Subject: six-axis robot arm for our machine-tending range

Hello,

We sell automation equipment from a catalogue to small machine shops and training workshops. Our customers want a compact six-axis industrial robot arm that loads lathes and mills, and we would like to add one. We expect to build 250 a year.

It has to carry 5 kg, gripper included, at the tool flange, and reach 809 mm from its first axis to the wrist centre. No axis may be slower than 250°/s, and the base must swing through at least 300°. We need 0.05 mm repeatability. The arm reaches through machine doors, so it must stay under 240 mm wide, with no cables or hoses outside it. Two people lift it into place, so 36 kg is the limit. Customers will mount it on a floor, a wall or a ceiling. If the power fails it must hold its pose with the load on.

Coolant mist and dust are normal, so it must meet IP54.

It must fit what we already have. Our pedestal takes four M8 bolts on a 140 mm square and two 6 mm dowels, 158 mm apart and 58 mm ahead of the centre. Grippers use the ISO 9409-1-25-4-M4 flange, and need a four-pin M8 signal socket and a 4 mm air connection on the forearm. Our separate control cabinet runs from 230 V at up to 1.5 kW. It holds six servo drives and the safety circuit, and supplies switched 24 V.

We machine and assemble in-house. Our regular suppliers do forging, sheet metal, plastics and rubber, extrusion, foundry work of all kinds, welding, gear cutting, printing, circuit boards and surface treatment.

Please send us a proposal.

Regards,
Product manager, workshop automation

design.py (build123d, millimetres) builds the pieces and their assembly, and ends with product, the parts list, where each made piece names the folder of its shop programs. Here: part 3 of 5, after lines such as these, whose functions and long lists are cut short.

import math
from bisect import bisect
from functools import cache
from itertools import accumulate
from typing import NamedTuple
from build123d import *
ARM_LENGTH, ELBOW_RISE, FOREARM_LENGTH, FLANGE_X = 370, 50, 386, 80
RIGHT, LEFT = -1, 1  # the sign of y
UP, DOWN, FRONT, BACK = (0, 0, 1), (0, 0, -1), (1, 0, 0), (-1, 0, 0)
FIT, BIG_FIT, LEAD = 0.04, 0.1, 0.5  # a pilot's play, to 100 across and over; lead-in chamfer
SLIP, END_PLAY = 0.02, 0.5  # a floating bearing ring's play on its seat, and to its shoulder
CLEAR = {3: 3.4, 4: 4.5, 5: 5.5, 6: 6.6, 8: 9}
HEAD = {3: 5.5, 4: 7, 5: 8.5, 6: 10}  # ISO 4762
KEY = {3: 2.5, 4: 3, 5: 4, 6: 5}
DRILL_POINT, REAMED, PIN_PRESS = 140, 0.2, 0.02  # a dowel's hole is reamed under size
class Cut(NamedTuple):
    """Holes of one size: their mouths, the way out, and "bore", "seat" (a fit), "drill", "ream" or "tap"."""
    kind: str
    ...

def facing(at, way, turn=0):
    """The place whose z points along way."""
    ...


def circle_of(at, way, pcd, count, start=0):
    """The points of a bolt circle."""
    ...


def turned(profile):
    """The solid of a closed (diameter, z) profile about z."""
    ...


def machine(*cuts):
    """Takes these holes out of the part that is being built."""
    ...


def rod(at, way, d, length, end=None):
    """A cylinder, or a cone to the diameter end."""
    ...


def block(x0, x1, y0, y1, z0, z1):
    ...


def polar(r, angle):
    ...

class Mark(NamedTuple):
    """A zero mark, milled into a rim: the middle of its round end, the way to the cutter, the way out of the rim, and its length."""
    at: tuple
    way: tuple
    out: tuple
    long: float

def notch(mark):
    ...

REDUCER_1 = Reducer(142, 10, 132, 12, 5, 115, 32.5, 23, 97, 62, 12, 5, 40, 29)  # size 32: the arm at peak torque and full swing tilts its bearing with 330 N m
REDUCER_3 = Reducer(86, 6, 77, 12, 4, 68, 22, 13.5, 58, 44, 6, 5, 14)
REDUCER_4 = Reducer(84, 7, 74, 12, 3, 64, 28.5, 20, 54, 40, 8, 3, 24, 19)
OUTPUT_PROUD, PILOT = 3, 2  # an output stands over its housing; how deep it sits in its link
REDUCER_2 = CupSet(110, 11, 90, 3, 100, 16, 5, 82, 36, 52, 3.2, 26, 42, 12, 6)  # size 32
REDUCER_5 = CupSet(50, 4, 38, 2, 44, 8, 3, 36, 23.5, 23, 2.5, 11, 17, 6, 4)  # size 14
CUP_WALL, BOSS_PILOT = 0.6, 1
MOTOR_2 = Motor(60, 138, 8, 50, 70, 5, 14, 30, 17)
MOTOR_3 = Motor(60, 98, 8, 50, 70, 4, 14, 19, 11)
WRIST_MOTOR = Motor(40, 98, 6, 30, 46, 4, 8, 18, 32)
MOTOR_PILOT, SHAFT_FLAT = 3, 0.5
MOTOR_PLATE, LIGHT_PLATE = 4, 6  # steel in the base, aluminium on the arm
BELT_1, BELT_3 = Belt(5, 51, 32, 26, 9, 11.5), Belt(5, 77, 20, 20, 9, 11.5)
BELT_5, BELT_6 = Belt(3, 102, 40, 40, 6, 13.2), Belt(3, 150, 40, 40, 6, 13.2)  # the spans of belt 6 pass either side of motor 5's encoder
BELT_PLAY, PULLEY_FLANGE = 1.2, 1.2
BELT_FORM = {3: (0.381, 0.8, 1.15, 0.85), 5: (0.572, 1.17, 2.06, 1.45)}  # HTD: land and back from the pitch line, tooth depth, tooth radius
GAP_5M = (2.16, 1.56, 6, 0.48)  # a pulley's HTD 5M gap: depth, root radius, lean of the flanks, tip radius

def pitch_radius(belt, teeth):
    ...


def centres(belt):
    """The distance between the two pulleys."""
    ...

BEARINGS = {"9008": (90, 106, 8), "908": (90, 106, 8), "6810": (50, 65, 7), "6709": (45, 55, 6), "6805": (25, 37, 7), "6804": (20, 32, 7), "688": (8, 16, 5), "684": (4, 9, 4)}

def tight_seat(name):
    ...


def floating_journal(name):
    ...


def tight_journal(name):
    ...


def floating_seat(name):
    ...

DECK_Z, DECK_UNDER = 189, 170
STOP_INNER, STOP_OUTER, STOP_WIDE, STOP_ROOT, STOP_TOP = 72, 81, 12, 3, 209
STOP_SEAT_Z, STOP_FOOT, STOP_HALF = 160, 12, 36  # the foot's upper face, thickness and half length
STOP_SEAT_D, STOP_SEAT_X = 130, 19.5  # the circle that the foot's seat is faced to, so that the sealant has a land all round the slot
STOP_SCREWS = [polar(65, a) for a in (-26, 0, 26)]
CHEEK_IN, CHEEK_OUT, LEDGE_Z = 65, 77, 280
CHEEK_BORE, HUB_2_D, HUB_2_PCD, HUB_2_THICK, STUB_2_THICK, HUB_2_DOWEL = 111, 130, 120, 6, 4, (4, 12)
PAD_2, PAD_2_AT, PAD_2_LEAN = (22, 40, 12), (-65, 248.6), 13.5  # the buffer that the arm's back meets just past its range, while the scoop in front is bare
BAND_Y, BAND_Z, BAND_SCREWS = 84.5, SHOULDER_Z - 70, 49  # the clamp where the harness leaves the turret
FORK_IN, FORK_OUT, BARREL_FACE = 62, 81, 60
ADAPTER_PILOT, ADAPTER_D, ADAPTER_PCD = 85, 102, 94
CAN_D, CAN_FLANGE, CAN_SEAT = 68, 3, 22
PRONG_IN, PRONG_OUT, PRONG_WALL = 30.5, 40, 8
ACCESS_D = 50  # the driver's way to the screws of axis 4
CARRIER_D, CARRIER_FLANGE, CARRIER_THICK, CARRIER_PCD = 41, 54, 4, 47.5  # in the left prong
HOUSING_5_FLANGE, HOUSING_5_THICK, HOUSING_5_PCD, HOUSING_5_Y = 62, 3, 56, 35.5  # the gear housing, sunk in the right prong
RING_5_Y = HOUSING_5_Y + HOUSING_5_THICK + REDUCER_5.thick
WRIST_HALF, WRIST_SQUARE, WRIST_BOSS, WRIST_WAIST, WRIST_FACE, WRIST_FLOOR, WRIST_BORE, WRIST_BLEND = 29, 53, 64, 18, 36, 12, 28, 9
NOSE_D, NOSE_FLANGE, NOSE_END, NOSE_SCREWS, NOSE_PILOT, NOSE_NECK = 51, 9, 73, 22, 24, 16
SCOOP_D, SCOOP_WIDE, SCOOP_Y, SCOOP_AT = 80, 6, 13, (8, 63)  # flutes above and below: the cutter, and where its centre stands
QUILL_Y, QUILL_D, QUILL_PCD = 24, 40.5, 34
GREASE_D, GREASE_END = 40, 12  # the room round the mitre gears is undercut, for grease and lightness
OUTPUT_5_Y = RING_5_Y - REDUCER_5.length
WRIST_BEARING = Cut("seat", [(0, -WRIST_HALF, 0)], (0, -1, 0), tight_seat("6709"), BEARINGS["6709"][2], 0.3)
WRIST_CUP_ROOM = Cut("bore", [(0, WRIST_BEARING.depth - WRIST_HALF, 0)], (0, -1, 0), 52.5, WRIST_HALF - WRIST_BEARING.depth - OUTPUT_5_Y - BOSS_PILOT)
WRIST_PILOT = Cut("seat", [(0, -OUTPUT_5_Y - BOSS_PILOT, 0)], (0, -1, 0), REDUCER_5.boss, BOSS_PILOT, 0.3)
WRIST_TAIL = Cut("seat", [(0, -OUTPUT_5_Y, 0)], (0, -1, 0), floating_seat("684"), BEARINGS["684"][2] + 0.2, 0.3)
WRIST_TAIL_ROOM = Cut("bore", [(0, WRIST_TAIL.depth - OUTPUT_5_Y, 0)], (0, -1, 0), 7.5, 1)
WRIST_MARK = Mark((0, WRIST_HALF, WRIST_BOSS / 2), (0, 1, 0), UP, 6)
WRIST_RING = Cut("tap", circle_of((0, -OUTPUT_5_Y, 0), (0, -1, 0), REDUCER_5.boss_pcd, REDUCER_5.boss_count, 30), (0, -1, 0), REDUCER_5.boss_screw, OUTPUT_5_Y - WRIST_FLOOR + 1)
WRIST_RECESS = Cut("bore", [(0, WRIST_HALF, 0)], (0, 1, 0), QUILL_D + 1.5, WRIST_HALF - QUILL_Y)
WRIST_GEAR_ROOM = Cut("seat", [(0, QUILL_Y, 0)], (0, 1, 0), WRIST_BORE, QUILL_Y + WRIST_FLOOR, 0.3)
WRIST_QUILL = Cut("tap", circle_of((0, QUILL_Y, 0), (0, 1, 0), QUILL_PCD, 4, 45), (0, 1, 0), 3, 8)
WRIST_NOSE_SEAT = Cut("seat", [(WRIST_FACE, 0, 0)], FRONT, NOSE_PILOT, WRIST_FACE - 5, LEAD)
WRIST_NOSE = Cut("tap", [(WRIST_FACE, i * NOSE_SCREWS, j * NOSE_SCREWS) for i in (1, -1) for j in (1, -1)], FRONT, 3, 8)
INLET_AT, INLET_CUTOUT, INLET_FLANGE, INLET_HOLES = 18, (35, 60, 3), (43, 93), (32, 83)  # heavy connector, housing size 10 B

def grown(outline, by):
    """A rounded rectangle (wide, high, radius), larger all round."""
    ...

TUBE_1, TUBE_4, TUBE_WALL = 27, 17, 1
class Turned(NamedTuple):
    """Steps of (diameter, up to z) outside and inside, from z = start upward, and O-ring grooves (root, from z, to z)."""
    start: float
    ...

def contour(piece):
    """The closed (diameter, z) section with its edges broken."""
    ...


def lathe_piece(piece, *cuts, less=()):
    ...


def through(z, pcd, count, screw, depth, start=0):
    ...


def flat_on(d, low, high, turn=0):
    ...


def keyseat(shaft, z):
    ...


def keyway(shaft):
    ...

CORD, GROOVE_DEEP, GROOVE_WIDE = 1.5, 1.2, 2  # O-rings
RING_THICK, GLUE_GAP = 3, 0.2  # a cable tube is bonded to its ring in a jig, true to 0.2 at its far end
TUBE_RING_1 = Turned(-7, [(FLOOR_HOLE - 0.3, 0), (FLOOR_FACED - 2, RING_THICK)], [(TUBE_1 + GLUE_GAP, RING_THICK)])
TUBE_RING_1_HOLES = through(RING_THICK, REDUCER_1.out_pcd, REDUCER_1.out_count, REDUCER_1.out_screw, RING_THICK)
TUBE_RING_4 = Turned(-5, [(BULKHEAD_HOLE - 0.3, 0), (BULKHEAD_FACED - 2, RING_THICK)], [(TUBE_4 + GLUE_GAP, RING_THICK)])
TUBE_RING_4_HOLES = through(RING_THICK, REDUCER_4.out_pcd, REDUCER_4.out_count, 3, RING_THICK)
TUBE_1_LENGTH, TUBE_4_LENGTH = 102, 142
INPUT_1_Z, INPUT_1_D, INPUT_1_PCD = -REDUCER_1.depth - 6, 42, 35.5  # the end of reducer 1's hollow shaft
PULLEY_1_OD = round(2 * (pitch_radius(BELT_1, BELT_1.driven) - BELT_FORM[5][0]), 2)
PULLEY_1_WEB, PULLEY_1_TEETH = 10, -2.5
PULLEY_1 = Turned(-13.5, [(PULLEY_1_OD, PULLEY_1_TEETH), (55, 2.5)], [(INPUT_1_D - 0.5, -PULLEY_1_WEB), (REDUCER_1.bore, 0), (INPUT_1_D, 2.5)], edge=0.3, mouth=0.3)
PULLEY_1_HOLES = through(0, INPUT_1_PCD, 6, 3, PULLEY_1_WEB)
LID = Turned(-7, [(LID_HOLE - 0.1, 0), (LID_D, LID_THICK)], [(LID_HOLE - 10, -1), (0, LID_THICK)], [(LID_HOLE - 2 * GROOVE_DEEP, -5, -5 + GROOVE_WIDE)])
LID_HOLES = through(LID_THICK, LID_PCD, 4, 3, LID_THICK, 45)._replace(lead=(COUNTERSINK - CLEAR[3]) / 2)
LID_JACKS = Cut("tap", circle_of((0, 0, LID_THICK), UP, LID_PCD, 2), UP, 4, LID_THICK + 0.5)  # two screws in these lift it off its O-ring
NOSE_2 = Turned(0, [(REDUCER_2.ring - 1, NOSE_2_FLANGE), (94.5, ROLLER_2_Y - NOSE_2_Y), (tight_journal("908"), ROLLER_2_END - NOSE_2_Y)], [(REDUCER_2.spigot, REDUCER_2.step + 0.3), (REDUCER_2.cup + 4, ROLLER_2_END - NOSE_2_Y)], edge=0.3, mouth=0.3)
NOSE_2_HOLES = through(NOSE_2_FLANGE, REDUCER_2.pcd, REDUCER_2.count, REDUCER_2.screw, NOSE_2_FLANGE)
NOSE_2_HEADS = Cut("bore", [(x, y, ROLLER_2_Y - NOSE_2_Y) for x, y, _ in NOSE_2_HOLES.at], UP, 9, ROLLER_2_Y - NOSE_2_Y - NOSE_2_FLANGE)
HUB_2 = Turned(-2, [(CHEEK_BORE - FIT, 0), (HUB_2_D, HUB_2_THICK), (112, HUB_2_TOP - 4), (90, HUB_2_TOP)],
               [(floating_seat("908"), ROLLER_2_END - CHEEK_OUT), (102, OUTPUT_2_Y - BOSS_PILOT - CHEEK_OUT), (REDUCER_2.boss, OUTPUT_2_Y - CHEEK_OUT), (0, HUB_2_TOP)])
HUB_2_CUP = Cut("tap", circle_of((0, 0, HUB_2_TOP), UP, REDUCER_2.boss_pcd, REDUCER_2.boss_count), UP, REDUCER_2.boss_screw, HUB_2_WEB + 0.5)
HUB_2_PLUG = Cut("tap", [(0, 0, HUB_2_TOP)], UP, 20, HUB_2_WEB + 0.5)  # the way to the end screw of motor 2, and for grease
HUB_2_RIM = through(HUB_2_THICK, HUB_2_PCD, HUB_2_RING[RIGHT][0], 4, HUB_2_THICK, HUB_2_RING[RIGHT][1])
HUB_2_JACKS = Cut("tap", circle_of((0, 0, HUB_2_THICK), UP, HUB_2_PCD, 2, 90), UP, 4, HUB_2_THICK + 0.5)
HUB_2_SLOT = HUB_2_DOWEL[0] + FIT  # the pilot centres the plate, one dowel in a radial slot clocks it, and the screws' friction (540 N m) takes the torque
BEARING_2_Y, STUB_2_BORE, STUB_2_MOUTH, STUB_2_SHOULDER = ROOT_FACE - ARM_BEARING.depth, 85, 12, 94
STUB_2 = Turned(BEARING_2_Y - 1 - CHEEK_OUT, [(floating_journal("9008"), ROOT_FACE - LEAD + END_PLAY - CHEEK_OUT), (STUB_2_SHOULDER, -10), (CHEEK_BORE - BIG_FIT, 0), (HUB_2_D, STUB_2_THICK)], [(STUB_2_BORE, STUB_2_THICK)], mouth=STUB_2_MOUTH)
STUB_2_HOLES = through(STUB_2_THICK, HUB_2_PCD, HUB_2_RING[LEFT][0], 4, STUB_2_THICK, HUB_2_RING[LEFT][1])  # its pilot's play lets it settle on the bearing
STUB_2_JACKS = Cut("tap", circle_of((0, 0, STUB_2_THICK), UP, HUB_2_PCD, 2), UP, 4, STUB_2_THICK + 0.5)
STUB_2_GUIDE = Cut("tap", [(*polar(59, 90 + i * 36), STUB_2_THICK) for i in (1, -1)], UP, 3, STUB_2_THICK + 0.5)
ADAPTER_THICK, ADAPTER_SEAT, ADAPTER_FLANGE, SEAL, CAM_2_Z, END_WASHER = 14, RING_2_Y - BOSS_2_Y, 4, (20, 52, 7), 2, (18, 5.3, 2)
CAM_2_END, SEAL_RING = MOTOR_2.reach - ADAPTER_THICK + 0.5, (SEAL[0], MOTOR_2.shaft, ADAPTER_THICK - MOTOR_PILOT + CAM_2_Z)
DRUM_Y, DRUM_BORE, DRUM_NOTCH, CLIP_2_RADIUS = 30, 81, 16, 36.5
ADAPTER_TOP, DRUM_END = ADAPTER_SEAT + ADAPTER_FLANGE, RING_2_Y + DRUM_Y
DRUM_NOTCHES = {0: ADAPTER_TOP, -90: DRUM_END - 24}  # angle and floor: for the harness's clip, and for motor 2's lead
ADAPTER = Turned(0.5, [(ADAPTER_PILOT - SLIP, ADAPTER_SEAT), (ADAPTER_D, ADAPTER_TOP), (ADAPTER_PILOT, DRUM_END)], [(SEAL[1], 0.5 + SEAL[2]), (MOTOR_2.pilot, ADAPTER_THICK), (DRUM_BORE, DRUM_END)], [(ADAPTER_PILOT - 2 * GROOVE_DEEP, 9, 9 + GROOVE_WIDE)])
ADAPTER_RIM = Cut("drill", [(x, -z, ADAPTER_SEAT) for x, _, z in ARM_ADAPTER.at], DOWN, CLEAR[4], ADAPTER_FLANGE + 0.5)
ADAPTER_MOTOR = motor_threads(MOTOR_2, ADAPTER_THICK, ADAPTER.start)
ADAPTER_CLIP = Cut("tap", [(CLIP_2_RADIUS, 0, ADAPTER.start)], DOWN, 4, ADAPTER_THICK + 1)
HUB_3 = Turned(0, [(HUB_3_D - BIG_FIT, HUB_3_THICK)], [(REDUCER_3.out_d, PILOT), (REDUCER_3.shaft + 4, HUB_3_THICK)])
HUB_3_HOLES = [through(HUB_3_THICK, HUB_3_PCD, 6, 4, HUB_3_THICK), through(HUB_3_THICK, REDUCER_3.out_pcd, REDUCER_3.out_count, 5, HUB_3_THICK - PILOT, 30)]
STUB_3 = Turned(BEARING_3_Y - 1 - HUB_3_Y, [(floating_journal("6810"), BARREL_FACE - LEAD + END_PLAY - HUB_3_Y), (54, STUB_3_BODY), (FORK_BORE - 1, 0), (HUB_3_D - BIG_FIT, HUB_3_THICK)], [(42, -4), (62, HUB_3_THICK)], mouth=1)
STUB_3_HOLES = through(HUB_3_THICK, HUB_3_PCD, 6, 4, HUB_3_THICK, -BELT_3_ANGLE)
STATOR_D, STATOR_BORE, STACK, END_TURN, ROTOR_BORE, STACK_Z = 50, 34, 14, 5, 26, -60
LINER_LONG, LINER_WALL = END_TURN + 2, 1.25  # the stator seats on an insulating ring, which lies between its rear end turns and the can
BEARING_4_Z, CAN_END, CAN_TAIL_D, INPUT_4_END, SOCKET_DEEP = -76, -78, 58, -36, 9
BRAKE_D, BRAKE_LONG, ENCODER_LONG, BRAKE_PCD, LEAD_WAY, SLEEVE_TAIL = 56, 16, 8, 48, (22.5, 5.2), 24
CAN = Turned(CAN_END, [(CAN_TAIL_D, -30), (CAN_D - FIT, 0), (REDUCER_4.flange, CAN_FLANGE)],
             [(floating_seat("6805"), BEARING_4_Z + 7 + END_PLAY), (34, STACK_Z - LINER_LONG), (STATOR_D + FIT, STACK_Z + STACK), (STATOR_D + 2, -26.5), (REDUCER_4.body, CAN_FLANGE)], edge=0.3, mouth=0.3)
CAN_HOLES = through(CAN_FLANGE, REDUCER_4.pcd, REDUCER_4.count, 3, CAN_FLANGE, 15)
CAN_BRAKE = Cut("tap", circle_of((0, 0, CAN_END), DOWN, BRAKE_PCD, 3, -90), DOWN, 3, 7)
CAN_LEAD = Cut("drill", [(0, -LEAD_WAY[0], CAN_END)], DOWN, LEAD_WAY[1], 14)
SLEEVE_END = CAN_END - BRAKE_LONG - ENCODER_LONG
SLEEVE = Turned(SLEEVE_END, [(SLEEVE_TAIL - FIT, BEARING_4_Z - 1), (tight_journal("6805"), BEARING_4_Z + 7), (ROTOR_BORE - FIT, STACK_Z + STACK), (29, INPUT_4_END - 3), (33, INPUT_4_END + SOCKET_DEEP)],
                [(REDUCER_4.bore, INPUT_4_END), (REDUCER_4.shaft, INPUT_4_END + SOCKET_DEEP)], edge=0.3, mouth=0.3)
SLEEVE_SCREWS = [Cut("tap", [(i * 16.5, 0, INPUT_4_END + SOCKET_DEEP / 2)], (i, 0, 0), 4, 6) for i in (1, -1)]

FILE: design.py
DOG, DOG_SCREW = (2.5, 2), 8  # their dog points enter holes in the reducer's shaft
SLEEVE_FLAT = (SLEEVE_END, CAN_END)

# The wrist's right side; z = 0 is the back of reducer 5's ring, and z looks out. The gear housing carries the ring, and on its nose the wrist's bearing.
# The input shaft runs in the gear cover and in the wrist body; its wave generator is keyed, between a collar and the pressed bearing.
WRIST_PULLEY_Y = PRONG_OUT + BELT_5.rise - (BELT_5.width + BELT_PLAY) / 2 - PULLEY_FLANGE
BEARING_5R_Y, INPUT_BEARING_Y, CAM_5_Y, GEAR_COVER_THICK = WRIST_HALF - WRIST_BEARING.depth, WRIST_PULLEY_Y - BEARINGS["688"][2], 30, 3
HOUSING_5 = Turned(BEARING_5R_Y - 0.5 - RING_5_Y, [(floating_journal("6709"), WRIST_HALF - RING_5_Y), (47.5, PRONG_IN - RING_5_Y), (REDUCER_5.ring - FIT, HOUSING_5_Y - RING_5_Y), (HOUSING_5_FLANGE, -REDUCER_5.thick)],
                   [(REDUCER_5.spigot, -REDUCER_5.thick)], edge=0.3, mouth=0.3)
HOUSING_5_HOLES = [through(-REDUCER_5.thick, HOUSING_5_PCD, 6, 3, HOUSING_5_THICK), Cut("tap", circle_of((0, 0, -REDUCER_5.thick), UP, REDUCER_5.pcd, REDUCER_5.count, 22.5), UP, REDUCER_5.screw, 5.8)]
GEAR_COVER = Turned(-1.5, [(REDUCER_5.ring + 3, GEAR_COVER_THICK), (20, WRIST_PULLEY_Y + 0.8 - RING_5_Y)], [(REDUCER_5.ring, 0), (floating_seat("688"), WRIST_PULLEY_Y - RING_5_Y), (14, WRIST_PULLEY_Y + 0.8 - RING_5_Y)], edge=0.3, mouth=0.2)
GEAR_COVER_HOLES = through(GEAR_COVER_THICK, REDUCER_5.pcd, REDUCER_5.count, REDUCER_5.screw, GEAR_COVER_THICK, 22.5)
SHAFT_END_Y, TAIL_5_Y = PRONG_OUT + WRIST_MOTOR.reach, OUTPUT_5_Y - BEARINGS["684"][2]  # the two shafts on axis 5 are drawn from the wrist's centre
INPUT_SHAFT = Turned(TAIL_5_Y, [(tight_journal("684"), OUTPUT_5_Y), (5.4, OUTPUT_5_Y + 3), (8, CAM_5_Y - 2), (10, CAM_5_Y), (tight_journal("688"), WRIST_PULLEY_Y), (floating_journal("688"), SHAFT_END_Y)], [(0, SHAFT_END_Y)], edge=0.3)
PULLEY_KEY_Y, CAM_KEY_Y, PULLEY_FLAT = PRONG_OUT + BELT_5.rise, CAM_5_Y + 6, (WRIST_PULLEY_Y + 2, SHAFT_END_Y + 0.5)

# the wrist's left side
BEARING_5_Y, QUILL_FLANGE, QUILL_IN, QUILL_OUT = 32, 3, 18, 41
QUILL = Turned(QUILL_IN - QUILL_Y, [(WRIST_BORE - FIT, 0), (QUILL_D, QUILL_FLANGE), (23, BEARING_5_Y - END_PLAY - QUILL_Y), (floating_journal("6804"), QUILL_OUT - QUILL_Y)],
               [(floating_seat("688"), QUILL_IN + 5 - QUILL_Y), (14, QUILL_OUT - 5 - QUILL_Y), (floating_seat("688"), QUILL_OUT - QUILL_Y)], edge=0.3, mouth=0.3)
QUILL_HOLES = through(QUILL_FLANGE, QUILL_PCD, 4, 3, QUILL_FLANGE, 45)
CARRIER = Turned(BEARING_5_Y - 0.5 - PRONG_OUT, [(CARRIER_D - FIT, 0), (CARRIER_FLANGE, CARRIER_THICK)], [(tight_seat("6804"), BEARING_5_Y + 7 - PRONG_OUT), (29, CARRIER_THICK)])
CARRIER_HOLES = through(CARRIER_THICK, CARRIER_PCD, 6, 3, CARRIER_THICK)
MITRE_TEETH, MITRE_MODULE, MITRE_FACE, MITRE_HUB, MITRE_TOE, MITRE_SCREW_Z = 20, 1, 4, 17, 7.5, 14.5
BEVEL_SHAFT = Turned(MITRE_TOE + 0.5, [(floating_journal("688"), QUILL_IN), (tight_journal("688"), QUILL_OUT), (10, WRIST_PULLEY_Y), (floating_journal("688"), SHAFT_END_Y)], [(0, SHAFT_END_Y)], edge=0.3)
BEVEL_FLATS, MITRE_KEY_Z = [(MITRE_TOE, QUILL_IN - 1), PULLEY_FLAT], QUILL_IN - 5

# tool flange to ISO 9409-1-25-4-M4
TOOL_THICK, TOOL_PILOT, TOOL_RECESS, TOOL_PCD, TOOL_SPIGOT, TOOL_SUNK = 8, 31.5, 16, 25, 12, 3.5
TOOL_FIXING, TOOL_COUNTERBORE = (TOOL_PILOT + TOOL_RECESS) / 2, 6  # its own screws stand midway between pilot and recess, with 0.85 of wall to each
TOOL_FLANGE = Turned(-2, [(TOOL_SPIGOT - 0.02, 0), (35, 3), (TOOL_PILOT - 0.02, TOOL_THICK)], [(0, 4), (TOOL_RECESS, TOOL_THICK)], edge=0.3, mouth=0.3)
TOOL_DOWEL = (4, 6)  # one half is pressed into the foot of the tool's own dowel hole, the other slips into the gearhead
TOOL_PIN = Cut("ream", [(0, TOOL_PCD / 2, TOOL_THICK)], UP, TOOL_DOWEL[0], TOOL_THICK - TOOL_DOWEL[1] / 2)
TOOL_SCREWS = circle_of((0, 0, TOOL_THICK), UP, TOOL_FIXING, 4, 90)[1:]
TOOL_HOLES = [Cut("tap", circle_of((0, 0, TOOL_THICK), UP, TOOL_PCD, 4, 45), UP, 4, TOOL_THICK + 0.5), TOOL_PIN._replace(d=TOOL_PIN.d - PIN_PRESS, depth=TOOL_THICK + 0.5),
              Cut("bore", TOOL_SCREWS, UP, TOOL_COUNTERBORE, TOOL_SUNK), Cut("drill", [(x, y, z - TOOL_SUNK) for x, y, z in TOOL_SCREWS], UP, CLEAR[3], TOOL_THICK - TOOL_SUNK + 0.5)]
TOOL_MARK = Mark((0, 18.5, 3), UP, (0, 1, 0), 3.5)  # it faces an index on the gearhead


def grooves(belt, teeth, low, high):
    """The tooth gaps of a pulley; one lies on +x."""
    land, _, deep, r = BELT_FORM[belt.pitch]
    with BuildSketch(Plane.XY.offset(low)) as gaps:
        with PolarLocations(pitch_radius(belt, teeth) - land - deep + r + 1.5, teeth):
            SlotCenterToCenter(3, 2 * r + 0.2)
    return [Solid.extrude(face, (0, 0, high - low)) for face in gaps.sketch.faces()]


def tube(d, length):
    with BuildPart() as pipe:
        with BuildSketch():
            Circle(d / 2)
            Circle(d / 2 - TUBE_WALL, mode=Mode.SUBTRACT)
        extrude(amount=length)
    return pipe.part


def make_axis_1_cable_tube():
    return tube(TUBE_1, TUBE_1_LENGTH)


def make_axis_4_cable_tube():
    return tube(TUBE_4, TUBE_4_LENGTH)


STOP_HOLES = Cut("drill", [(x, y, -STOP_FOOT) for x, y in STOP_SCREWS], DOWN, CLEAR[6], STOP_FOOT + 0.5)
STOP_FOOT_RADII = (REDUCER_1.body / 2 + 1, STOP_SEAT_D / 2 - 0.5)

def make_axis_1_stop_pin():
    """About axis 1; z = 0 is the foot's upper face."""
    with BuildPart() as pin:
        with BuildSketch():
            with Locations((STOP_SEAT_X, 0)):
                Circle(STOP_FOOT_RADII[1])
            Rectangle(2 * STOP_SEAT_D, 2 * STOP_HALF, mode=Mode.INTERSECT)
            Circle(STOP_FOOT_RADII[0], mode=Mode.SUBTRACT)
        extrude(amount=-STOP_FOOT)
        with BuildSketch(Plane.YZ.offset(STOP_INNER)):
            Rectangle(STOP_WIDE, STOP_TOP - STOP_SEAT_Z, align=(Align.CENTER, Align.MIN))
            Rectangle(STOP_WIDE + 2 * STOP_ROOT, STOP_ROOT, align=(Align.CENTER, Align.MIN))
            with Locations(*[(i * (STOP_WIDE / 2 + STOP_ROOT), STOP_ROOT) for i in (1, -1)]):
                Circle(STOP_ROOT, mode=Mode.SUBTRACT)
        extrude(amount=STOP_OUTER - STOP_INNER)
        machine(STOP_HOLES)
    return pin.part


def make_axis_1_tube_ring():
    return lathe_piece(TUBE_RING_1, TUBE_RING_1_HOLES)


def make_axis_4_tube_ring():
    return lathe_piece(TUBE_RING_4, TUBE_RING_4_HOLES)


def htd_gap():
    """One side of pulley 1's gap on +x: where the tip's round leaves the rim, where it meets the flank, and where the flank meets the root's arc."""
    deep, root, lean, tip = GAP_5M
    centre, along, out = Vector(PULLEY_1_OD / 2 - deep + root, 0), Vector(*polar(1, lean)), Vector(*polar(1, lean + 90))
    start = centre + out * (root + tip)
    flank = math.sqrt(start.dot(along) ** 2 + (PULLEY_1_OD / 2 - tip) ** 2 - start.length ** 2) - start.dot(along)
    middle = start + along * flank
    return [(p.X, p.Y) for p in (middle + middle.normalized() * tip, middle - out * tip, centre + out * root)]


def make_axis_1_pulley():
    deep, _, _, tip = GAP_5M
    rim, shoulder, foot = htd_gap()
    with BuildPart() as gaps:
        with BuildSketch(Plane.XY.offset(PULLEY_1.start)):
            with BuildLine():
                for j in (1, -1):
                    Line((foot[0], j * foot[1]), (shoulder[0], j * shoulder[1]))
                    RadiusArc((shoulder[0], j * shoulder[1]), (rim[0], j * rim[1]), -j * tip)
                ThreePointArc(foot, (PULLEY_1_OD / 2 - deep, 0), (foot[0], -foot[1]))
                Polyline(rim, (rim[0] + 1, rim[1]), (rim[0] + 1, -rim[1]), (rim[0], -rim[1]))
            make_face()
        extrude(amount=PULLEY_1_TEETH - PULLEY_1.start, dir=UP)
    return lathe_piece(PULLEY_1, PULLEY_1_HOLES, less=[[place * gaps.part for place in PolarLocations(0, BELT_1.driven)]])


def make_saddle_lid():
    return lathe_piece(LID, LID_HOLES, LID_JACKS)


def make_axis_2_hub_plate():
    with BuildPart() as slot:
        with BuildSketch():
            with Locations((HUB_2_D / 2, 0)):
                SlotCenterToCenter(HUB_2_D - HUB_2_PCD + 1, HUB_2_SLOT)
        extrude(amount=HUB_2_THICK)
    return lathe_piece(HUB_2, HUB_2_RIM, HUB_2_JACKS, HUB_2_CUP, HUB_2_PLUG, less=[slot.part])


def make_axis_2_nose_ring():
    return lathe_piece(NOSE_2, NOSE_2_HEADS, NOSE_2_HOLES)


def make_axis_2_stub():
    return lathe_piece(STUB_2, STUB_2_HOLES, STUB_2_JACKS, STUB_2_GUIDE)


def make_axis_2_motor_adapter():
    notches = [Rot(0, 0, angle) * block(DRUM_BORE / 4, ADAPTER_D / 2, -DRUM_NOTCH / 2, DRUM_NOTCH / 2, floor, DRUM_END) for angle, floor in DRUM_NOTCHES.items()]
    return lathe_piece(ADAPTER, ADAPTER_RIM, ADAPTER_MOTOR, ADAPTER_CLIP, less=notches)


def make_axis_3_hub_plate():
    return lathe_piece(HUB_3, *HUB_3_HOLES)


def make_axis_3_stub():
    return lathe_piece(STUB_3, STUB_3_HOLES)


def make_axis_4_motor_can():
    return lathe_piece(CAN, CAN_HOLES, CAN_BRAKE, CAN_LEAD)


def make_axis_4_rotor_sleeve():
    return lathe_piece(SLEEVE, *SLEEVE_SCREWS, less=[flat_on(SLEEVE_TAIL, *SLEEVE_FLAT)])


def make_axis_5_gear_housing():
    return lathe_piece(HOUSING_5, *HOUSING_5_HOLES)


def make_axis_5_gear_cover():
    return lathe_piece(GEAR_COVER, GEAR_COVER_HOLES)


def make_axis_5_input_shaft():
    return lathe_piece(INPUT_SHAFT, less=[flat_on(8, *PULLEY_FLAT), keyseat(8, CAM_KEY_Y), keyseat(8, PULLEY_KEY_Y)])


def make_wrist_quill():
    return lathe_piece(QUILL, QUILL_HOLES)


def make_wrist_bearing_carrier():
    return lathe_piece(CARRIER, CARRIER_HOLES)


def make_bevel_shaft():
    return lathe_piece(BEVEL_SHAFT, less=[*(flat_on(8, *span) for span in BEVEL_FLATS), keyseat(8, MITRE_KEY_Z), keyseat(8, PULLEY_KEY_Y)])


def make_tool_flange():
    return lathe_piece(TOOL_FLANGE, *TOOL_HOLES, TOOL_PIN, less=[notch(TOOL_MARK)])


# ---------------------------------------------------------------- wrist body
def make_wrist_body():
    with BuildPart() as wrist:
        with BuildSketch(Plane.XZ):
            Circle(WRIST_SQUARE / 2)
            Rectangle(WRIST_FACE, WRIST_SQUARE, align=(Align.MIN, Align.CENTER))
        extrude(amount=WRIST_SQUARE / 2, both=True)
        for side in (RIGHT, LEFT):
            with BuildSketch(Plane.XZ.offset(side * WRIST_WAIST)) as cheek:
                Circle(WRIST_BOSS / 2)
                Rectangle(WRIST_FACE, WRIST_SQUARE, align=(Align.MIN, Align.CENTER))
                fillet([v for v in cheek.vertices() if 0 < v.X < WRIST_BOSS / 2 - 1], WRIST_BLEND)
            extrude(amount=side * (WRIST_SQUARE / 2 - WRIST_WAIST))
            add(rod((0, -side * WRIST_WAIST, 0), (0, -side, 0), WRIST_BOSS, WRIST_HALF - WRIST_WAIST))
        add([rod((SCOOP_AT[0], i * SCOOP_Y - SCOOP_WIDE / 2, j * SCOOP_AT[1]), (0, 1, 0), SCOOP_D, SCOOP_WIDE) for i in (1, -1) for j in (1, -1)], mode=Mode.SUBTRACT)
        add(rod((0, -WRIST_FLOOR, 0), (0, 1, 0), GREASE_D, WRIST_FLOOR + GREASE_END), mode=Mode.SUBTRACT)
        add(notch(WRIST_MARK), mode=Mode.SUBTRACT)
        machine(WRIST_BEARING, WRIST_CUP_ROOM, WRIST_PILOT, WRIST_TAIL, WRIST_TAIL_ROOM, WRIST_RECESS, WRIST_GEAR_ROOM, WRIST_RING, WRIST_QUILL, WRIST_NOSE_SEAT, WRIST_NOSE)
    return wrist.part


# ---------------------------------------------------------------- harness guides at axis 2
LEADS = {"branch earth": 2.5, "motor 2": 6, "air": 4, "motor 3": 6, "motor 4": 5.5, "motor 5": 5.5, "motor 6": 5.5, "tool": 4, "earth": 2.5}  # diameters


def side_by_side(names):
    sizes = [LEADS[name] for name in names]
    return {name: (end - d / 2 - sum(sizes) / 2, 0) for name, d, end in zip(names, sizes, accumulate(sizes))}


BASE_BAND, TURRET_BAND = (side_by_side(list(LEADS)[k:]) for k in range(2))
GUIDE_FLOOR, GUIDE_WALL, GUIDE_HALF, GUIDE_SIDE, GUIDE_EAR, GUIDE_FLARE_Y = 36.1, 1.5, 20, 2, 2.5, 51
GUIDE_CLEAR, GUIDE_OUT = MOTOR_2.side / 2 + 0.6, STUB_2_BORE / 2 - 0.2  # motor 2's flange passes over it
GUIDE_RELIEF_D, GUIDE_RELIEF_DEEP = 80, 3.5  # motor 2's plug swings over its outer end
LINER, LINER_GAP, LINER_BITE = (42, BAND_Y - CHEEK_OUT, 8), 0.5, 0.4  # wide, up to the leads' middle, long; each half stops short of that middle, and bites into every lead
BRIDGE_LEG, BRIDGE_BEAM = 6.5, 4
BRIDGE_HIGH = 2 * LINER[1] + BRIDGE_BEAM


def make_axis_2_cable_guide():
    """A trough in the bottom of the stub. It holds the leads still, side by side and off the motor, and its flared end lifts them onto the drum; z = 0 is the cheek, +y is down."""
    end, flare, top, inner = DRUM_Y + 2 - CHEEK_OUT, GUIDE_FLARE_Y - CHEEK_OUT, STUB_2_THICK + GUIDE_EAR, GUIDE_FLOOR - GUIDE_WALL
    half, (ear_x, ear_y, _) = GUIDE_HALF + GUIDE_SIDE, STUB_2_GUIDE.at[1]
    with BuildPart() as channel:
        with BuildSketch(Plane.XZ):
            Polygon((GUIDE_FLOOR, top), (GUIDE_FLOOR, flare), (GUIDE_OUT, end + 1), (GUIDE_OUT + 5, end + 1), (GUIDE_OUT + 5, top), align=None)
        revolve(axis=Axis.Z)
        add([block(-GUIDE_HALF, GUIDE_HALF, GUIDE_CLEAR + GUIDE_WALL, 60, flare, top), block(-half, half, GUIDE_CLEAR + GUIDE_WALL, 60, end, flare)], mode=Mode.INTERSECT)
    with BuildPart() as guide:
        with BuildSketch(Plane.XZ):
            Polygon((inner, top), (inner, flare), (GUIDE_OUT - GUIDE_WALL, end), (GUIDE_OUT, end), (GUIDE_OUT, STUB_2_THICK - STUB_2_MOUTH), (GUIDE_OUT + STUB_2_MOUTH, STUB_2_THICK), (GUIDE_OUT + STUB_2_MOUTH, top), align=None)
        revolve(axis=Axis.Z)
        add(block(-half, half, GUIDE_CLEAR, 60, end, top), mode=Mode.INTERSECT)
        add([channel.part, block(-GUIDE_HALF, GUIDE_HALF, GUIDE_OUT, 60, flare, top)], mode=Mode.SUBTRACT)
        with BuildSketch(Plane.XY.offset(STUB_2_THICK)):
            for i in (1, -1):
                Polygon(*[(i * x, y) for x, y in ((GUIDE_HALF, ear_y - 12), (ear_x + 4, ear_y - 4), (ear_x + 4, ear_y + 3.5), (GUIDE_HALF, ear_y + 3.5))[::i]], align=None)
            with Locations(*[at[:2] for at in STUB_2_GUIDE.at]):
                Circle(CLEAR[3] / 2, mode=Mode.SUBTRACT)
        extrude(amount=GUIDE_EAR)
        with BuildSketch(Plane.XY.offset(top)):
            Circle(GUIDE_RELIEF_D / 2)
        extrude(amount=-GUIDE_RELIEF_DEEP, mode=Mode.SUBTRACT)
    return guide.part


def make_turret_clamp_liner():
    """Half of the clamp's rubber lining, at its free size: the leads run along z, and their middle is y = 0."""
    wide, high, long = LINER
    with BuildPart() as liner:
        with BuildSketch():
            with Locations((0, LINER_GAP)):
                Rectangle(wide, high - LINER_GAP, align=(Align.CENTER, Align.MIN))
            for name, at in TURRET_BAND.items():
                with Locations(at):
                    Circle(LEADS[name] / 2 - LINER_BITE, mode=Mode.SUBTRACT)
        extrude(amount=long)
    return liner.part


BRIDGE_HOLES = Cut("drill", [(i * BAND_SCREWS / 2, BRIDGE_HIGH, LINER[2] / 2) for i in (1, -1)], (0, 1, 0), CLEAR[3], BRIDGE_HIGH + 1)


def make_turret_cable_clamp():
    """A bridge: its screws draw it down until its legs stand on the cheek, y = 0, and that squeezes the lining onto the leads."""
    with BuildPart() as clamp:
        with BuildSketch():
            Rectangle(BAND_SCREWS + BRIDGE_LEG, BRIDGE_HIGH, align=(Align.CENTER, Align.MIN))
            Rectangle(BAND_SCREWS - BRIDGE_LEG, BRIDGE_HIGH - BRIDGE_BEAM, align=(Align.CENTER, Align.MIN), mode=Mode.SUBTRACT)
        extrude(amount=LINER[2])
        machine(BRIDGE_HOLES)
    return clamp.part


# ---------------------------------------------------------------- bought pieces
RUN = 0.4  # the gap between a unit's fixed and turning parts


def stepped(start, outside, inside=None):
    """A plain turned shape."""
    return turned(contour(Turned(start, outside, inside or [(0, outside[-1][1])], edge=0.2, mouth=0.2)))


def bought_piece(shape, *cuts, plus=(), less=()):
    with BuildPart() as part:
        add([shape, *plus])
        if less:
            add(list(less), mode=Mode.SUBTRACT)
        machine(*cuts)
    return part.part


@cache
def make_cap_screw(d, length):
    with BuildPart() as screw:
        add(turned([(0, -length), (d, -length), (d, 0), (HEAD[d], 0), (HEAD[d], d), (0, d)]))
        with BuildSketch(Plane.XY.offset(d)):
            RegularPolygon(KEY[d] / 2, 6, major_radius=False)
        extrude(amount=-0.55 * d, mode=Mode.SUBTRACT)
    return screw.part


def make_countersunk_screw(d=3, length=8):
    with BuildPart() as screw:
        add(turned([(0, -length), (d, -length), (d, -0.62 * d), (2.24 * d, 0), (0, 0)]))
        with BuildSketch():
            RegularPolygon((d + 1) / 4, 6, major_radius=False)
        extrude(amount=-1.5, mode=Mode.SUBTRACT)
    return screw.part


@cache
def make_button_screw(d=3, length=8):
    with BuildPart() as screw:
        add(turned([(0, -length), (d, -length), (d, 0), (1.9 * d, 0), (1.9 * d, 0.12 * d), (1.5 * d, 0.4 * d), (d, 0.55 * d), (0, 0.55 * d)]))
        with BuildSketch(Plane.XY.offset(0.55 * d)):
            RegularPolygon((d + 1) / 4, 6, major_radius=False)
        extrude(amount=-1.1, mode=Mode.SUBTRACT)
    return screw.part


@cache
def make_set_screw(d, length):
    with BuildPart() as screw:
        add(rod((0, 0, 0), DOWN, d, length))
        with BuildSketch():
            RegularPolygon(d / 4, 6, major_radius=False)
        extrude(amount=-1.5, mode=Mode.SUBTRACT)
    return screw.part


def make_dog_screw():
    return bought_piece(make_set_screw(4, DOG_SCREW - DOG[1]), plus=[rod((0, 0, -DOG_SCREW), UP, DOG[0], DOG[1])])


def make_standoff(d, across, length, stud):
    """Hexagon, with its stud below z = 0."""
    with BuildPart() as post:
        with BuildSketch():
            RegularPolygon(across / 2, 6, major_radius=False)
        extrude(amount=length)
        add(rod((0, 0, 0), DOWN, d, stud))
        machine(standoff_thread(d, length))
    return post.part


def standoff_thread(d, length):
    return Cut("bore", [(0, 0, length)], UP, d, 2 * d)


@cache
def make_bearing(name):
    """Outer and inner ring; the seals and the balls, which run in the inner ring's track, go with the outer."""
    bore, d, wide = BEARINGS[name]
    ring, race, track = bore + 0.3 * (d - bore), d - 0.25 * (d - bore), bore + 0.15 * (d - bore)
    outer = stepped(0, [(d, wide)], [(race, 0.4), (ring + 0.2, 0.35 * wide), (track + 0.2, 0.65 * wide), (ring + 0.2, wide - 0.4), (race, wide)])
    return bought_piece(outer), bought_piece(stepped(0, [(ring, 0.35 * wide - 0.05), (track, 0.65 * wide + 0.05), (ring, wide)], [(bore, wide)]))


def make_o_ring(root):
    with BuildPart() as ring:
        Torus((root + CORD) / 2, CORD / 2)
    return ring.part


def make_lip_seal():
    bore, d, wide = SEAL
    return bought_piece(turned([(d, 0), (d, wide), (bore + 2, wide), (bore, 2), (bore + 2, 1), (bore + 4, wide - 1.5), (d - 2.5, wide - 1.5), (d - 2.5, 0)]))


def make_sleeve(d, bore, length):
    return bought_piece(stepped(0, [(d, length)], [(bore, length)]))


def make_dowel(d, length):
    """At the top of m6."""
    return bought_piece(stepped(0, [(d + 0.012, length)]))


def flange_holes(unit, start):
    return through(unit.thick, unit.pcd, unit.count, unit.screw, unit.thick, start)


def output_threads(unit, start=0, z=None):
    return Cut("bore", circle_of((0, 0, z or unit.out_z), UP, unit.out_pcd, unit.out_count, start), UP, unit.out_screw, 2 * unit.out_screw + 1)


def reducer_housing(unit, *cuts, back=()):
    top, clear = unit.out_z - OUTPUT_PROUD, unit.shaft + 2 * RUN
    low = min(2, top - 12)
    outside = [(unit.body, 0), (unit.flange, unit.thick), (min(unit.body, unit.pcd - HEAD[unit.screw] - 2), top)]
    return bought_piece(stepped(-unit.depth, outside, [*back, (clear, low), (unit.out_d + 2 * RUN, top)]), flange_holes(unit, 15), *cuts)


def reducer_output(unit, start=0):
    low = min(2, unit.out_z - OUTPUT_PROUD - 12) + RUN
    return bought_piece(stepped(low, [(unit.out_d, unit.out_z)], [(unit.shaft + 2 * RUN, unit.out_z)]), output_threads(unit, start))


INPUT_1_THREADS = Cut("bore", circle_of((0, 0, INPUT_1_Z), DOWN, INPUT_1_PCD, 6), DOWN, 3, 7)
SHAFT_2_THREAD = Cut("bore", [(0, 0, MOTOR_2.reach)], UP, 5, 12)
KEY_2_Z = MOTOR_2.reach - 7


def make_reducer_1():
    unit = REDUCER_1
    shaft = stepped(INPUT_1_Z, [(INPUT_1_D, -unit.depth - RUN), (unit.shaft, unit.out_z - 1)], [(unit.bore, unit.out_z - 1)])
    return reducer_housing(unit), reducer_output(unit), bought_piece(shaft, INPUT_1_THREADS._replace(depth=5.2))


def boss_holes(gear, start=0):
    """The screws of a cup's boss go in from inside the cup."""
    return Cut("drill", circle_of((0, 0, gear.length - gear.boss_thick), DOWN, gear.boss_pcd, gear.boss_count, start), DOWN, CLEAR[gear.boss_screw], gear.boss_thick + 1)


def cup_set(gear, shaft, hub, ring_start=0, boss_start=0):
    """Ring, cup and wave generator; hub is the generator's steps (diameter, up to z), from its first z."""
    floor, bore = gear.length - gear.boss_thick, gear.cup - 2 * CUP_WALL
    ring = stepped(0, [(gear.ring, gear.thick), (gear.spigot, gear.thick + gear.step)], [(gear.cup + 0.3, gear.thick + gear.step)])
    cup = stepped(0.5, [(gear.cup, floor + CUP_WALL), (gear.boss, gear.length)], [(bore, floor), (gear.boss_hole, gear.length)])
    cam = stepped(hub[0], [(d or bore - 0.3, z) for d, z in hub[1:]], [(shaft, hub[-1][1])])
    return bought_piece(ring, through(gear.thick, gear.pcd, gear.count, gear.screw, gear.thick, ring_start)), bought_piece(cup, boss_holes(gear, boss_start)), bought_piece(cam, less=[keyway(shaft)])


def make_reducer_2():
    return cup_set(REDUCER_2, MOTOR_2.shaft, [CAM_2_Z, (0, CAM_2_Z + 12), (26, CAM_2_END)])


def make_reducer_3():
    unit, end = REDUCER_3, FORK_OUT + MOTOR_3.reach - BARREL_FACE
    shaft = bought_piece(stepped(-unit.depth + 4, [(unit.shaft, end)]), less=[flat_on(unit.shaft, end - 14, end), keyseat(unit.shaft, FORK_OUT + BELT_3.rise - BARREL_FACE)])
    return reducer_housing(unit, back=[(0, -unit.depth + 4 - RUN)]), reducer_output(unit, 30), shaft


def make_reducer_4():
    unit, end = REDUCER_4, INPUT_4_END - CAN_FLANGE
    shaft = bought_piece(stepped(end, [(unit.shaft, unit.out_z - 1)], [(unit.bore, unit.out_z - 1)]), less=[rod((-unit.shaft, 0, end + SOCKET_DEEP / 2), FRONT, DOG[0], 2 * unit.shaft)])
    return reducer_housing(unit), reducer_output(unit), shaft


def make_reducer_5():
    return cup_set(REDUCER_5, 8, [RING_5_Y - INPUT_BEARING_Y, (10, 0.5), (0, 7), (14, RING_5_Y - CAM_5_Y)], 22.5, 30)


OUTPUT_6_X, OUTPUT_6_D = FLANGE_X - TOOL_THICK, 35
NECK_X = WRIST_FACE - NOSE_NECK  # the gearhead's input bearing ends here; a ground spacer sets the mitre gear's distance from it
OUTPUT_6_THREADS = Cut("bore", [(x, y, OUTPUT_6_X) for x, y, _ in TOOL_SCREWS], UP, 3, 7)


def make_gearhead_6():
    """The wrist's nose, along z from the wrist centre."""
    floor = OUTPUT_6_X - 14
    with BuildPart() as housing:
        with BuildSketch(Plane.XY.offset(WRIST_FACE)):
            RectangleRounded(WRIST_SQUARE, WRIST_SQUARE, 3)
        extrude(amount=NOSE_FLANGE)
        add(stepped(NECK_X, [(NOSE_PILOT, WRIST_FACE + 1), (NOSE_D, 53), (NOSE_D - 1, 54), (NOSE_D, 61), (NOSE_D - 1, 62), (NOSE_D, NOSE_END - 2.5), (OUTPUT_6_D + 4, NOSE_END)]))
        add([rod(at, UP, 4.5, 2.5) for at in circle_of((0, 0, NOSE_END - 2.5), UP, NOSE_D - 6, 12, 15)])  # the unit's own screws
        add([rod((0, 0, floor), UP, OUTPUT_6_D + 2 * RUN, 20), rod((0, 0, 0), UP, 11 + 2 * RUN, floor + 1)], mode=Mode.SUBTRACT)
        add(notch(TOOL_MARK._replace(at=(0, 20.5, NOSE_END), long=2)), mode=Mode.SUBTRACT)
        machine(Cut("drill", [(y, z, WRIST_FACE + NOSE_FLANGE) for _, y, z in WRIST_NOSE.at], UP, CLEAR[3], NOSE_FLANGE + 1))
    output = stepped(floor + RUN, [(OUTPUT_6_D, OUTPUT_6_X)], [(0, OUTPUT_6_X - 3), (TOOL_SPIGOT, OUTPUT_6_X)])
    shaft = stepped(MITRE_TOE + 0.5, [(8, NECK_X), (11, floor)])
    return housing.part, bought_piece(output, OUTPUT_6_THREADS, Cut("bore", [(0, TOOL_PCD / 2, OUTPUT_6_X)], UP, TOOL_DOWEL[0] + FIT, TOOL_DOWEL[1] / 2 + END_PLAY)), bought_piece(shaft, less=[flat_on(8, *BEVEL_FLATS[0]), keyseat(8, MITRE_KEY_Z)])


def plug_mouth(motor):
    """Where the cable enters a motor, and the way it leaves."""
    if motor is WRIST_MOTOR:
        return (-motor.side / 2 - 4, 0, motor.plug + 2 - motor.length), UP
    if motor is MOTOR_2:
        return (-motor.side / 2 - 3.5, 0, motor.plug - motor.length), UP
    return (-motor.side / 2, 0, motor.plug - motor.length), BACK


@cache
def make_motor(motor):
    """Case and rotor."""
    half, cap, rotor = motor.side / 2, {WRIST_MOTOR: 12, MOTOR_2: 20}.get(motor, 2 * motor.plug), 0.45 * motor.side
    (x, _, z), way = plug_mouth(motor)
    journal = motor.shaft + 3  # it ends in a shoulder on the pilot's face
    with BuildPart() as case:
        with BuildSketch():
            Rectangle(motor.side, motor.side)
            Circle(motor.pcd / 2 + motor.screw, mode=Mode.INTERSECT)
        extrude(amount=-motor.flange)
        with BuildSketch(Plane.XY.offset(-motor.flange)):  # stator and brake; the corners leave room for the screws
            Rectangle(motor.side, motor.side)
            Rectangle(motor.pcd - HEAD[motor.screw] - 1, motor.pcd - HEAD[motor.screw] - 1, 45, mode=Mode.INTERSECT)
        extrude(amount=motor.flange + cap - motor.length)
        add([rod((0, 0, -motor.length), UP, 0.78 * motor.side, cap), rod((0, 0, 0), UP, motor.pilot, MOTOR_PILOT)])  # encoder cap, pilot
        add(block(x - 4, -half / 2, -6, 6, z - 10, z) if way == UP else block(x, -half / 2, -7, 7, z - 7, z + 7))  # keyed plug
        add([rod((0, 0, -motor.flange), DOWN, rotor + 2 * RUN, motor.length / 2), rod((0, 0, -motor.flange - 1), UP, journal + 0.2, 20)], mode=Mode.SUBTRACT)
        if motor is MOTOR_2:  # the seal ring turns clear of the pilot's face
            add(rod((0, 0, MOTOR_PILOT), DOWN, SEAL[0] + 2, 1), mode=Mode.SUBTRACT)
        machine(Cut("drill", circle_of((0, 0, 0), UP, motor.pcd, 4, 45), UP, CLEAR[motor.screw], motor.flange + 0.1))
    shaft = stepped(RUN - motor.flange - motor.length / 2, [(rotor, -motor.flange - RUN), (journal, MOTOR_PILOT), (motor.shaft, motor.reach)])
    if motor is MOTOR_2:
        return case.part, bought_piece(shaft, SHAFT_2_THREAD, less=[keyseat(motor.shaft, KEY_2_Z)])
    belt = BELT_5 if motor is WRIST_MOTOR else BELT_1
    return case.part, bought_piece(shaft, less=[flat_on(motor.shaft, MOTOR_PLATE + 2, motor.reach), keyseat(motor.shaft, belt.rise)])

def make_frameless_motor():
    stator = stepped(STACK_Z - END_TURN, [(STATOR_D - 3, STACK_Z), (STATOR_D, STACK_Z + STACK), (STATOR_D - 3, STACK_Z + STACK + END_TURN)], [(STATOR_BORE, STACK_Z + STACK + END_TURN)])
    return bought_piece(stator), bought_piece(stepped(STACK_Z, [(STATOR_BORE - 0.8, STACK_Z + STACK)], [(ROTOR_BORE, STACK_Z + STACK)]))


def make_stator_liner():
    """Slit where the leads pass."""
    ring = stepped(STACK_Z - LINER_LONG, [(STATOR_D, STACK_Z)], [(STATOR_D - 2 * LINER_WALL, STACK_Z)])
    return bought_piece(ring, less=[block(-3, 3, -STATOR_D, 0, CAN_END, 0)])


def hollow_unit(top, long):
    """Brake or encoder: a case on three screws, and a hub with a disc that the sleeve's flat turns."""
    low, mid, hub, disc = top - long, top - long / 2, SLEEVE_TAIL + 5, 38
    case = stepped(low, [(BRAKE_D, top)], [(hub + 2 * RUN, mid - 1 - RUN), (disc + 2 * RUN, mid + 1 + RUN), (hub + 2 * RUN, top)])
    wheel = stepped(low + RUN, [(hub, mid - 1), (disc, mid + 1), (hub, top - RUN)], [(SLEEVE_TAIL, top - RUN)])
    holes = Cut("drill", [(x, y, low) for x, y, _ in CAN_BRAKE.at], DOWN, CLEAR[CAN_BRAKE.d], long + 1)
    return bought_piece(case, holes, Cut("drill", [(0, -LEAD_WAY[0], low)], DOWN, LEAD_WAY[1], long + 1)), bought_piece(wheel, plus=[block(SLEEVE_TAIL / 2 - SHAFT_FLAT + 0.02, SLEEVE_TAIL / 2 + 1, -4, 4, low + 1, top - 1)])


def on_belt(belt, s, h):
    """The point s along a belt, from the top of the driven pulley, h outside the pitch line. The driven pulley is at 0, the motor on +x."""
    r1, r2, c = pitch_radius(belt, belt.driven), pitch_radius(belt, belt.driver), centres(belt)
    a = math.asin((r1 - r2) / c)
    run, wrap = c * math.cos(a), r2 * (math.pi - 2 * a)
    s %= belt.pitch * belt.teeth
    if s < run:
        return (r1 + h) * math.sin(a) + s * math.cos(a), (r1 + h) * math.cos(a) - s * math.sin(a)
    if s < run + wrap:
        t = math.pi / 2 - a - (s - run) / r2
        return c + (r2 + h) * math.cos(t), (r2 + h) * math.sin(t)
    if s < 2 * run + wrap:
        return c + (r2 + h) * math.sin(a) - (s - run - wrap) * math.cos(a), -(r2 + h) * math.cos(a) - (s - run - wrap) * math.sin(a)
    t = a - math.pi / 2 - (s - 2 * run - wrap) / r1
    return (r1 + h) * math.cos(t), (r1 + h) * math.sin(t)


def mesh_angles(belt):
    """How the driven pulley and the motor's stand, so that their gaps take the belt's teeth."""
    teeth = [on_belt(belt, k * belt.pitch, 0) for k in range(belt.teeth)]
    (x1, y1), (x2, y2) = min(teeth), max(teeth)
    return math.degrees(math.atan2(y1, x1)), math.degrees(math.atan2(y2, x2 - centres(belt)))


def make_belt(belt):
    land, back, deep, r = BELT_FORM[belt.pitch]
    half, c = math.sqrt(r * r - (deep - r) ** 2), centres(belt)
    r1, r2 = pitch_radius(belt, belt.driven) + back, pitch_radius(belt, belt.driver) + back
    a = math.asin((r1 - r2) / c)
    top1, top2 = (r1 * math.sin(a), r1 * math.cos(a)), (c + r2 * math.sin(a), r2 * math.cos(a))
    low1, low2 = (top1[0], -top1[1]), (top2[0], -top2[1])
    outside = [Edge.make_line(top1, top2), Edge.make_three_point_arc(top2, (c + r2, 0), low2), Edge.make_line(low2, low1), Edge.make_three_point_arc(low1, (-r1, 0), top1)]
    inside = []
    for s in (k * belt.pitch for k in range(belt.teeth)):
        root, tip, end, following = (on_belt(belt, s + along, -down) for along, down in ((-half, land - 0.03), (0, land + deep), (half, land - 0.03), (belt.pitch - half, land - 0.03)))
        inside += [Edge.make_three_point_arc(root, tip, end), Edge.make_line(end, following)]
    with BuildPart() as band:
        extrude(Pos(0, 0, -belt.width / 2) * Face(Wire(outside), [Wire(inside)]), belt.width, dir=UP)
    return band.part


def pulley_screw(belt, teeth, bore):
    """The set screw's hole at the foot of a tooth gap, and the screw's length."""
    out = pitch_radius(belt, teeth)
    return Cut("bore", [(out, 0, 0)], FRONT, 3 if bore < 10 else 5, out - bore / 2 + 1), 4 if bore < 10 else 6


@cache
def make_pulley(belt, teeth, bore, flanges=2):
    """A driven pulley lacks its outer flange, or both, so that the belt slides on over it."""
    tip, half = 2 * (pitch_radius(belt, teeth) - BELT_FORM[belt.pitch][0]), (belt.width + BELT_PLAY) / 2
    inner, outer = (tip + 4.5 if flanges > k else 1.25 * bore for k in (0, 1))
    blank = stepped(-half - PULLEY_FLANGE, [(inner, -half), (tip, half), (outer, half + PULLEY_FLANGE)], [(bore, half + PULLEY_FLANGE)])
    return bought_piece(blank, pulley_screw(belt, teeth, bore)[0], less=[*grooves(belt, teeth, -half, half), keyway(bore)])


MITRE_SCREW = Cut("bore", [(MITRE_HUB / 2, 0, MITRE_SCREW_Z)], FRONT, 3, MITRE_HUB / 2 - 3)


def make_mitre_gear():
    """Straight bevel teeth; the apex is the origin, and a tooth lies on +x."""
    radius, m, lean = MITRE_TEETH * MITRE_MODULE / 2, MITRE_MODULE, math.sqrt(0.5)
    cone, pressure = radius / lean, math.radians(20)
    toe = 1 - MITRE_FACE / cone

    def flank(h, side):
        angle = math.acos(min(1, cone * math.cos(pressure) / (cone + h)))
        half = ((math.pi * m / 2 - 0.1) / (2 * cone) + math.tan(pressure) - pressure - math.tan(angle) + angle) / lean
        return Vector(radius + h * lean, 0, radius - h * lean).rotate(Axis.Z, side * math.degrees(half))

    heights = (-1.6 * m, -0.8 * m, -0.3 * m, 0.15 * m, 0.6 * m, m)
    ends = [Wire.make_polygon([(p - Vector(lean, 0, lean) * ((p - Vector(radius, 0, radius)).dot(Vector(lean, 0, lean)))) * f for p in [flank(h, -1) for h in heights] + [flank(h, 1) for h in heights[::-1]]]) for f in (toe, 0.99)]
    root = (2 * (radius - 1.25 * m * lean), radius + 1.25 * m * lean)
    with BuildPart() as gear:
        add(turned([(8, root[1] * toe + 0.2), (root[0] * toe - 0.6, root[1] * toe + 0.2), (root[0] * toe, root[1] * toe), root, (MITRE_HUB, root[1] + 0.7), (MITRE_HUB, QUILL_IN - 0.5), (10, QUILL_IN - 0.5), (10, QUILL_IN), (8, QUILL_IN)]))
        with PolarLocations(0, MITRE_TEETH):
            add(Solid.make_loft(ends, ruled=True))
        add(keyway(8), mode=Mode.SUBTRACT)
        machine(MITRE_SCREW)
    return gear.part


INLET_DEEP, INLET_HIGH, INLET_THICK = 15, 26, 5


def make_inlet():
    with BuildPart() as inlet:
        with BuildSketch():
            RectangleRounded(*INLET_FLANGE, 4)
            with GridLocations(*INLET_HOLES, 2, 2):
                Circle(CLEAR[4] / 2, mode=Mode.SUBTRACT)
        extrude(amount=INLET_THICK)
        with BuildSketch():
            RectangleRounded(INLET_FLANGE[0], INLET_CUTOUT[1] + 13, 6)
        extrude(amount=INLET_HIGH)
        with BuildSketch(Plane.YZ):  # pegs for the hood's levers
            with Locations((-20, INLET_HIGH - 8), (20, INLET_HIGH - 8)):
                Circle(3)
        extrude(amount=INLET_FLANGE[0] / 2 + 5, both=True)
        with BuildSketch(Plane.XY.offset(INLET_HIGH)):
            RectangleRounded(*INLET_CUTOUT)
        extrude(amount=-14, mode=Mode.SUBTRACT)
        with BuildSketch(Plane.XY.offset(INLET_HIGH - 14)):
            with Locations((0, 8)):
                with GridLocations(6.5, 6, 4, 5):
                    Rectangle(2.2, 2.2)
            with Locations((0, -17)):
                with GridLocations(3, 3, 9, 4):
                    Rectangle(0.8, 0.8)
        extrude(amount=9)
        with BuildSketch():
            RectangleRounded(*grown(INLET_CUTOUT, -0.5))
        extrude(amount=-INLET_DEEP)
    return inlet.part


FITTING_STUD, FITTING_HIGH = 9, 9


def make_fitting(bore, mouth):
    """A socket or air union that screws into M8 x 1."""
    with BuildPart() as fitting:
        with BuildSketch():
            RegularPolygon(5, 6, major_radius=False)
        extrude(amount=4)
        add(stepped(-FITTING_STUD, [(8, 1), (9, FITTING_HIGH)]))
        machine(*[Cut("bore", [(0, 0, FITTING_HIGH)], UP, d, depth) for d, depth in ((mouth, 6), (bore, 20)) if d])
    return fitting.part


def make_screw_plug(thread, head):
    with BuildPart() as plug:
        add(stepped(-7, [(thread, 0), (head, 3.5)]))
        with BuildSketch(Plane.XY.offset(3.5)):
            RegularPolygon(3, 6, major_radius=False)
        extrude(amount=-4, mode=Mode.SUBTRACT)
    return plug.part


LUG_THICK, LUG_LONG, LUG_BARREL = 0.8, 15, 4.4


def make_earth_lug():
    """A ring terminal; its barrel lies along +y."""
    with BuildPart() as lug:
        with BuildSketch():
            Circle(4)
            Rectangle(LUG_BARREL - 1, LUG_LONG - 4, align=(Align.CENTER, Align.MIN))
            Circle(2.15, mode=Mode.SUBTRACT)
        extrude(amount=LUG_THICK)
        add(facing((0, LUG_LONG - 7, LUG_BARREL / 2 + 0.1), (0, 1, 0)) * stepped(0, [(LUG_BARREL, 7)], [(2.6, 7)]))
    return lug.part


def make_lock_washer():
    return make_sleeve(8, 4.3, LUG_THICK)


CLIP_BAND, CLIP_WIDE, CLIP_EAR, CLIP_TAIL = 1, 9, 5, 4


def clip_centre(d):
    """The middle of a P-clip's loop, which runs along y; its screw stands on the origin."""
    return d / 2 + CLIP_EAR, 0, d / 2 + CLIP_BAND


def make_clip(d):
    x, _, z = clip_centre(d)
    with BuildPart() as clip:
        with BuildSketch(Plane.XZ):
            with Locations((x, z)):
                Circle(d / 2 + CLIP_BAND)
            with Locations((-CLIP_TAIL, 0)):
                Rectangle(x + CLIP_TAIL, 2 * CLIP_BAND, align=Align.MIN)
            with Locations((x, z)):
                Circle(d / 2, mode=Mode.SUBTRACT)
        extrude(amount=CLIP_WIDE / 2, both=True)
        machine(Cut("drill", [(0, 0, 2 * CLIP_BAND)], UP, CLEAR[4], 3 * CLIP_BAND))
    return clip.part


def make_bush(tube_d):
    """It lines a cable tube's end, which is z = 0."""
    bore = tube_d - 2 * TUBE_WALL - GLUE_GAP
    return bought_piece(stepped(-6, [(bore, 0), (tube_d, 1.5)], [(bore - 1.4, 1.5)]))


GRIP_LONG = 10


def make_cable_grip(bore, holes):
    """A slit rubber insert with a flange, closed round the leads and squeezed into a bore, whose mouth is z = 0; holes are (d, x, y)."""
    insert = stepped(-GRIP_LONG, [(bore + 0.6, 0), (bore + 4, 1.5)])
    return bought_piece(insert, less=[rod((x, y, 2), DOWN, d - 0.1, GRIP_LONG + 3) for d, x, y in holes])


SOCKET_4_AT, SOCKET_4_SIZE = (-16.5, 0, 2), (12, 24, 20)  # its middle from its screw


def make_socket_4():
    """Plug and socket, mated; their leads run along y, and the ear's screw stands on the origin."""
    with BuildPart() as socket:
        with Locations(SOCKET_4_AT):
            Box(*SOCKET_4_SIZE)
        add(block(SOCKET_4_AT[0], 3.5, -4, 4, 0, 3))
        machine(Cut("drill", [(0, 0, 3)], UP, CLEAR[3], 4))
    return socket.part


def make_axis_2_buffer():
    with BuildPart() as pad:
        with BuildSketch():
            RectangleRounded(*PAD_2[:2], 3)
        extrude(amount=PAD_2[2])
    return pad.part


def make_crotch_plug():
    """Its barb catches behind the wall, and its flange is the buffer that the wrist meets past its range."""
    return bought_piece(stepped(-9.5, [(ACCESS_D + 2, -7.5), (ACCESS_D + 0.8, 0), (ACCESS_D + 3, 3)], [(ACCESS_D - 8, -1), (0, 3)]))


# ---------------------------------------------------------------- where the drives stand
def point(frame, at=(0, 0, 0)):
    return [round(v, 4) for v in (frame * Pos(*at)).position]


def heading(frame, way=UP):
    return [round(v, 6) for v in ((frame * Pos(*way)).position - frame.position).normalized()]


def outward(side, x, y, z, turn=0):
    """A place on a link's side, its z looking out."""
    return facing((x, side * y, z), (0, side, 0), turn)


def about(frame, turn):
    return frame * Rot(0, 0, turn)


def raised(frame, z):
    return frame * Pos(0, 0, z)


FLIP = Rot(180, 0, 0)
AT_REDUCER_1 = Pos(0, 0, DECK_Z)
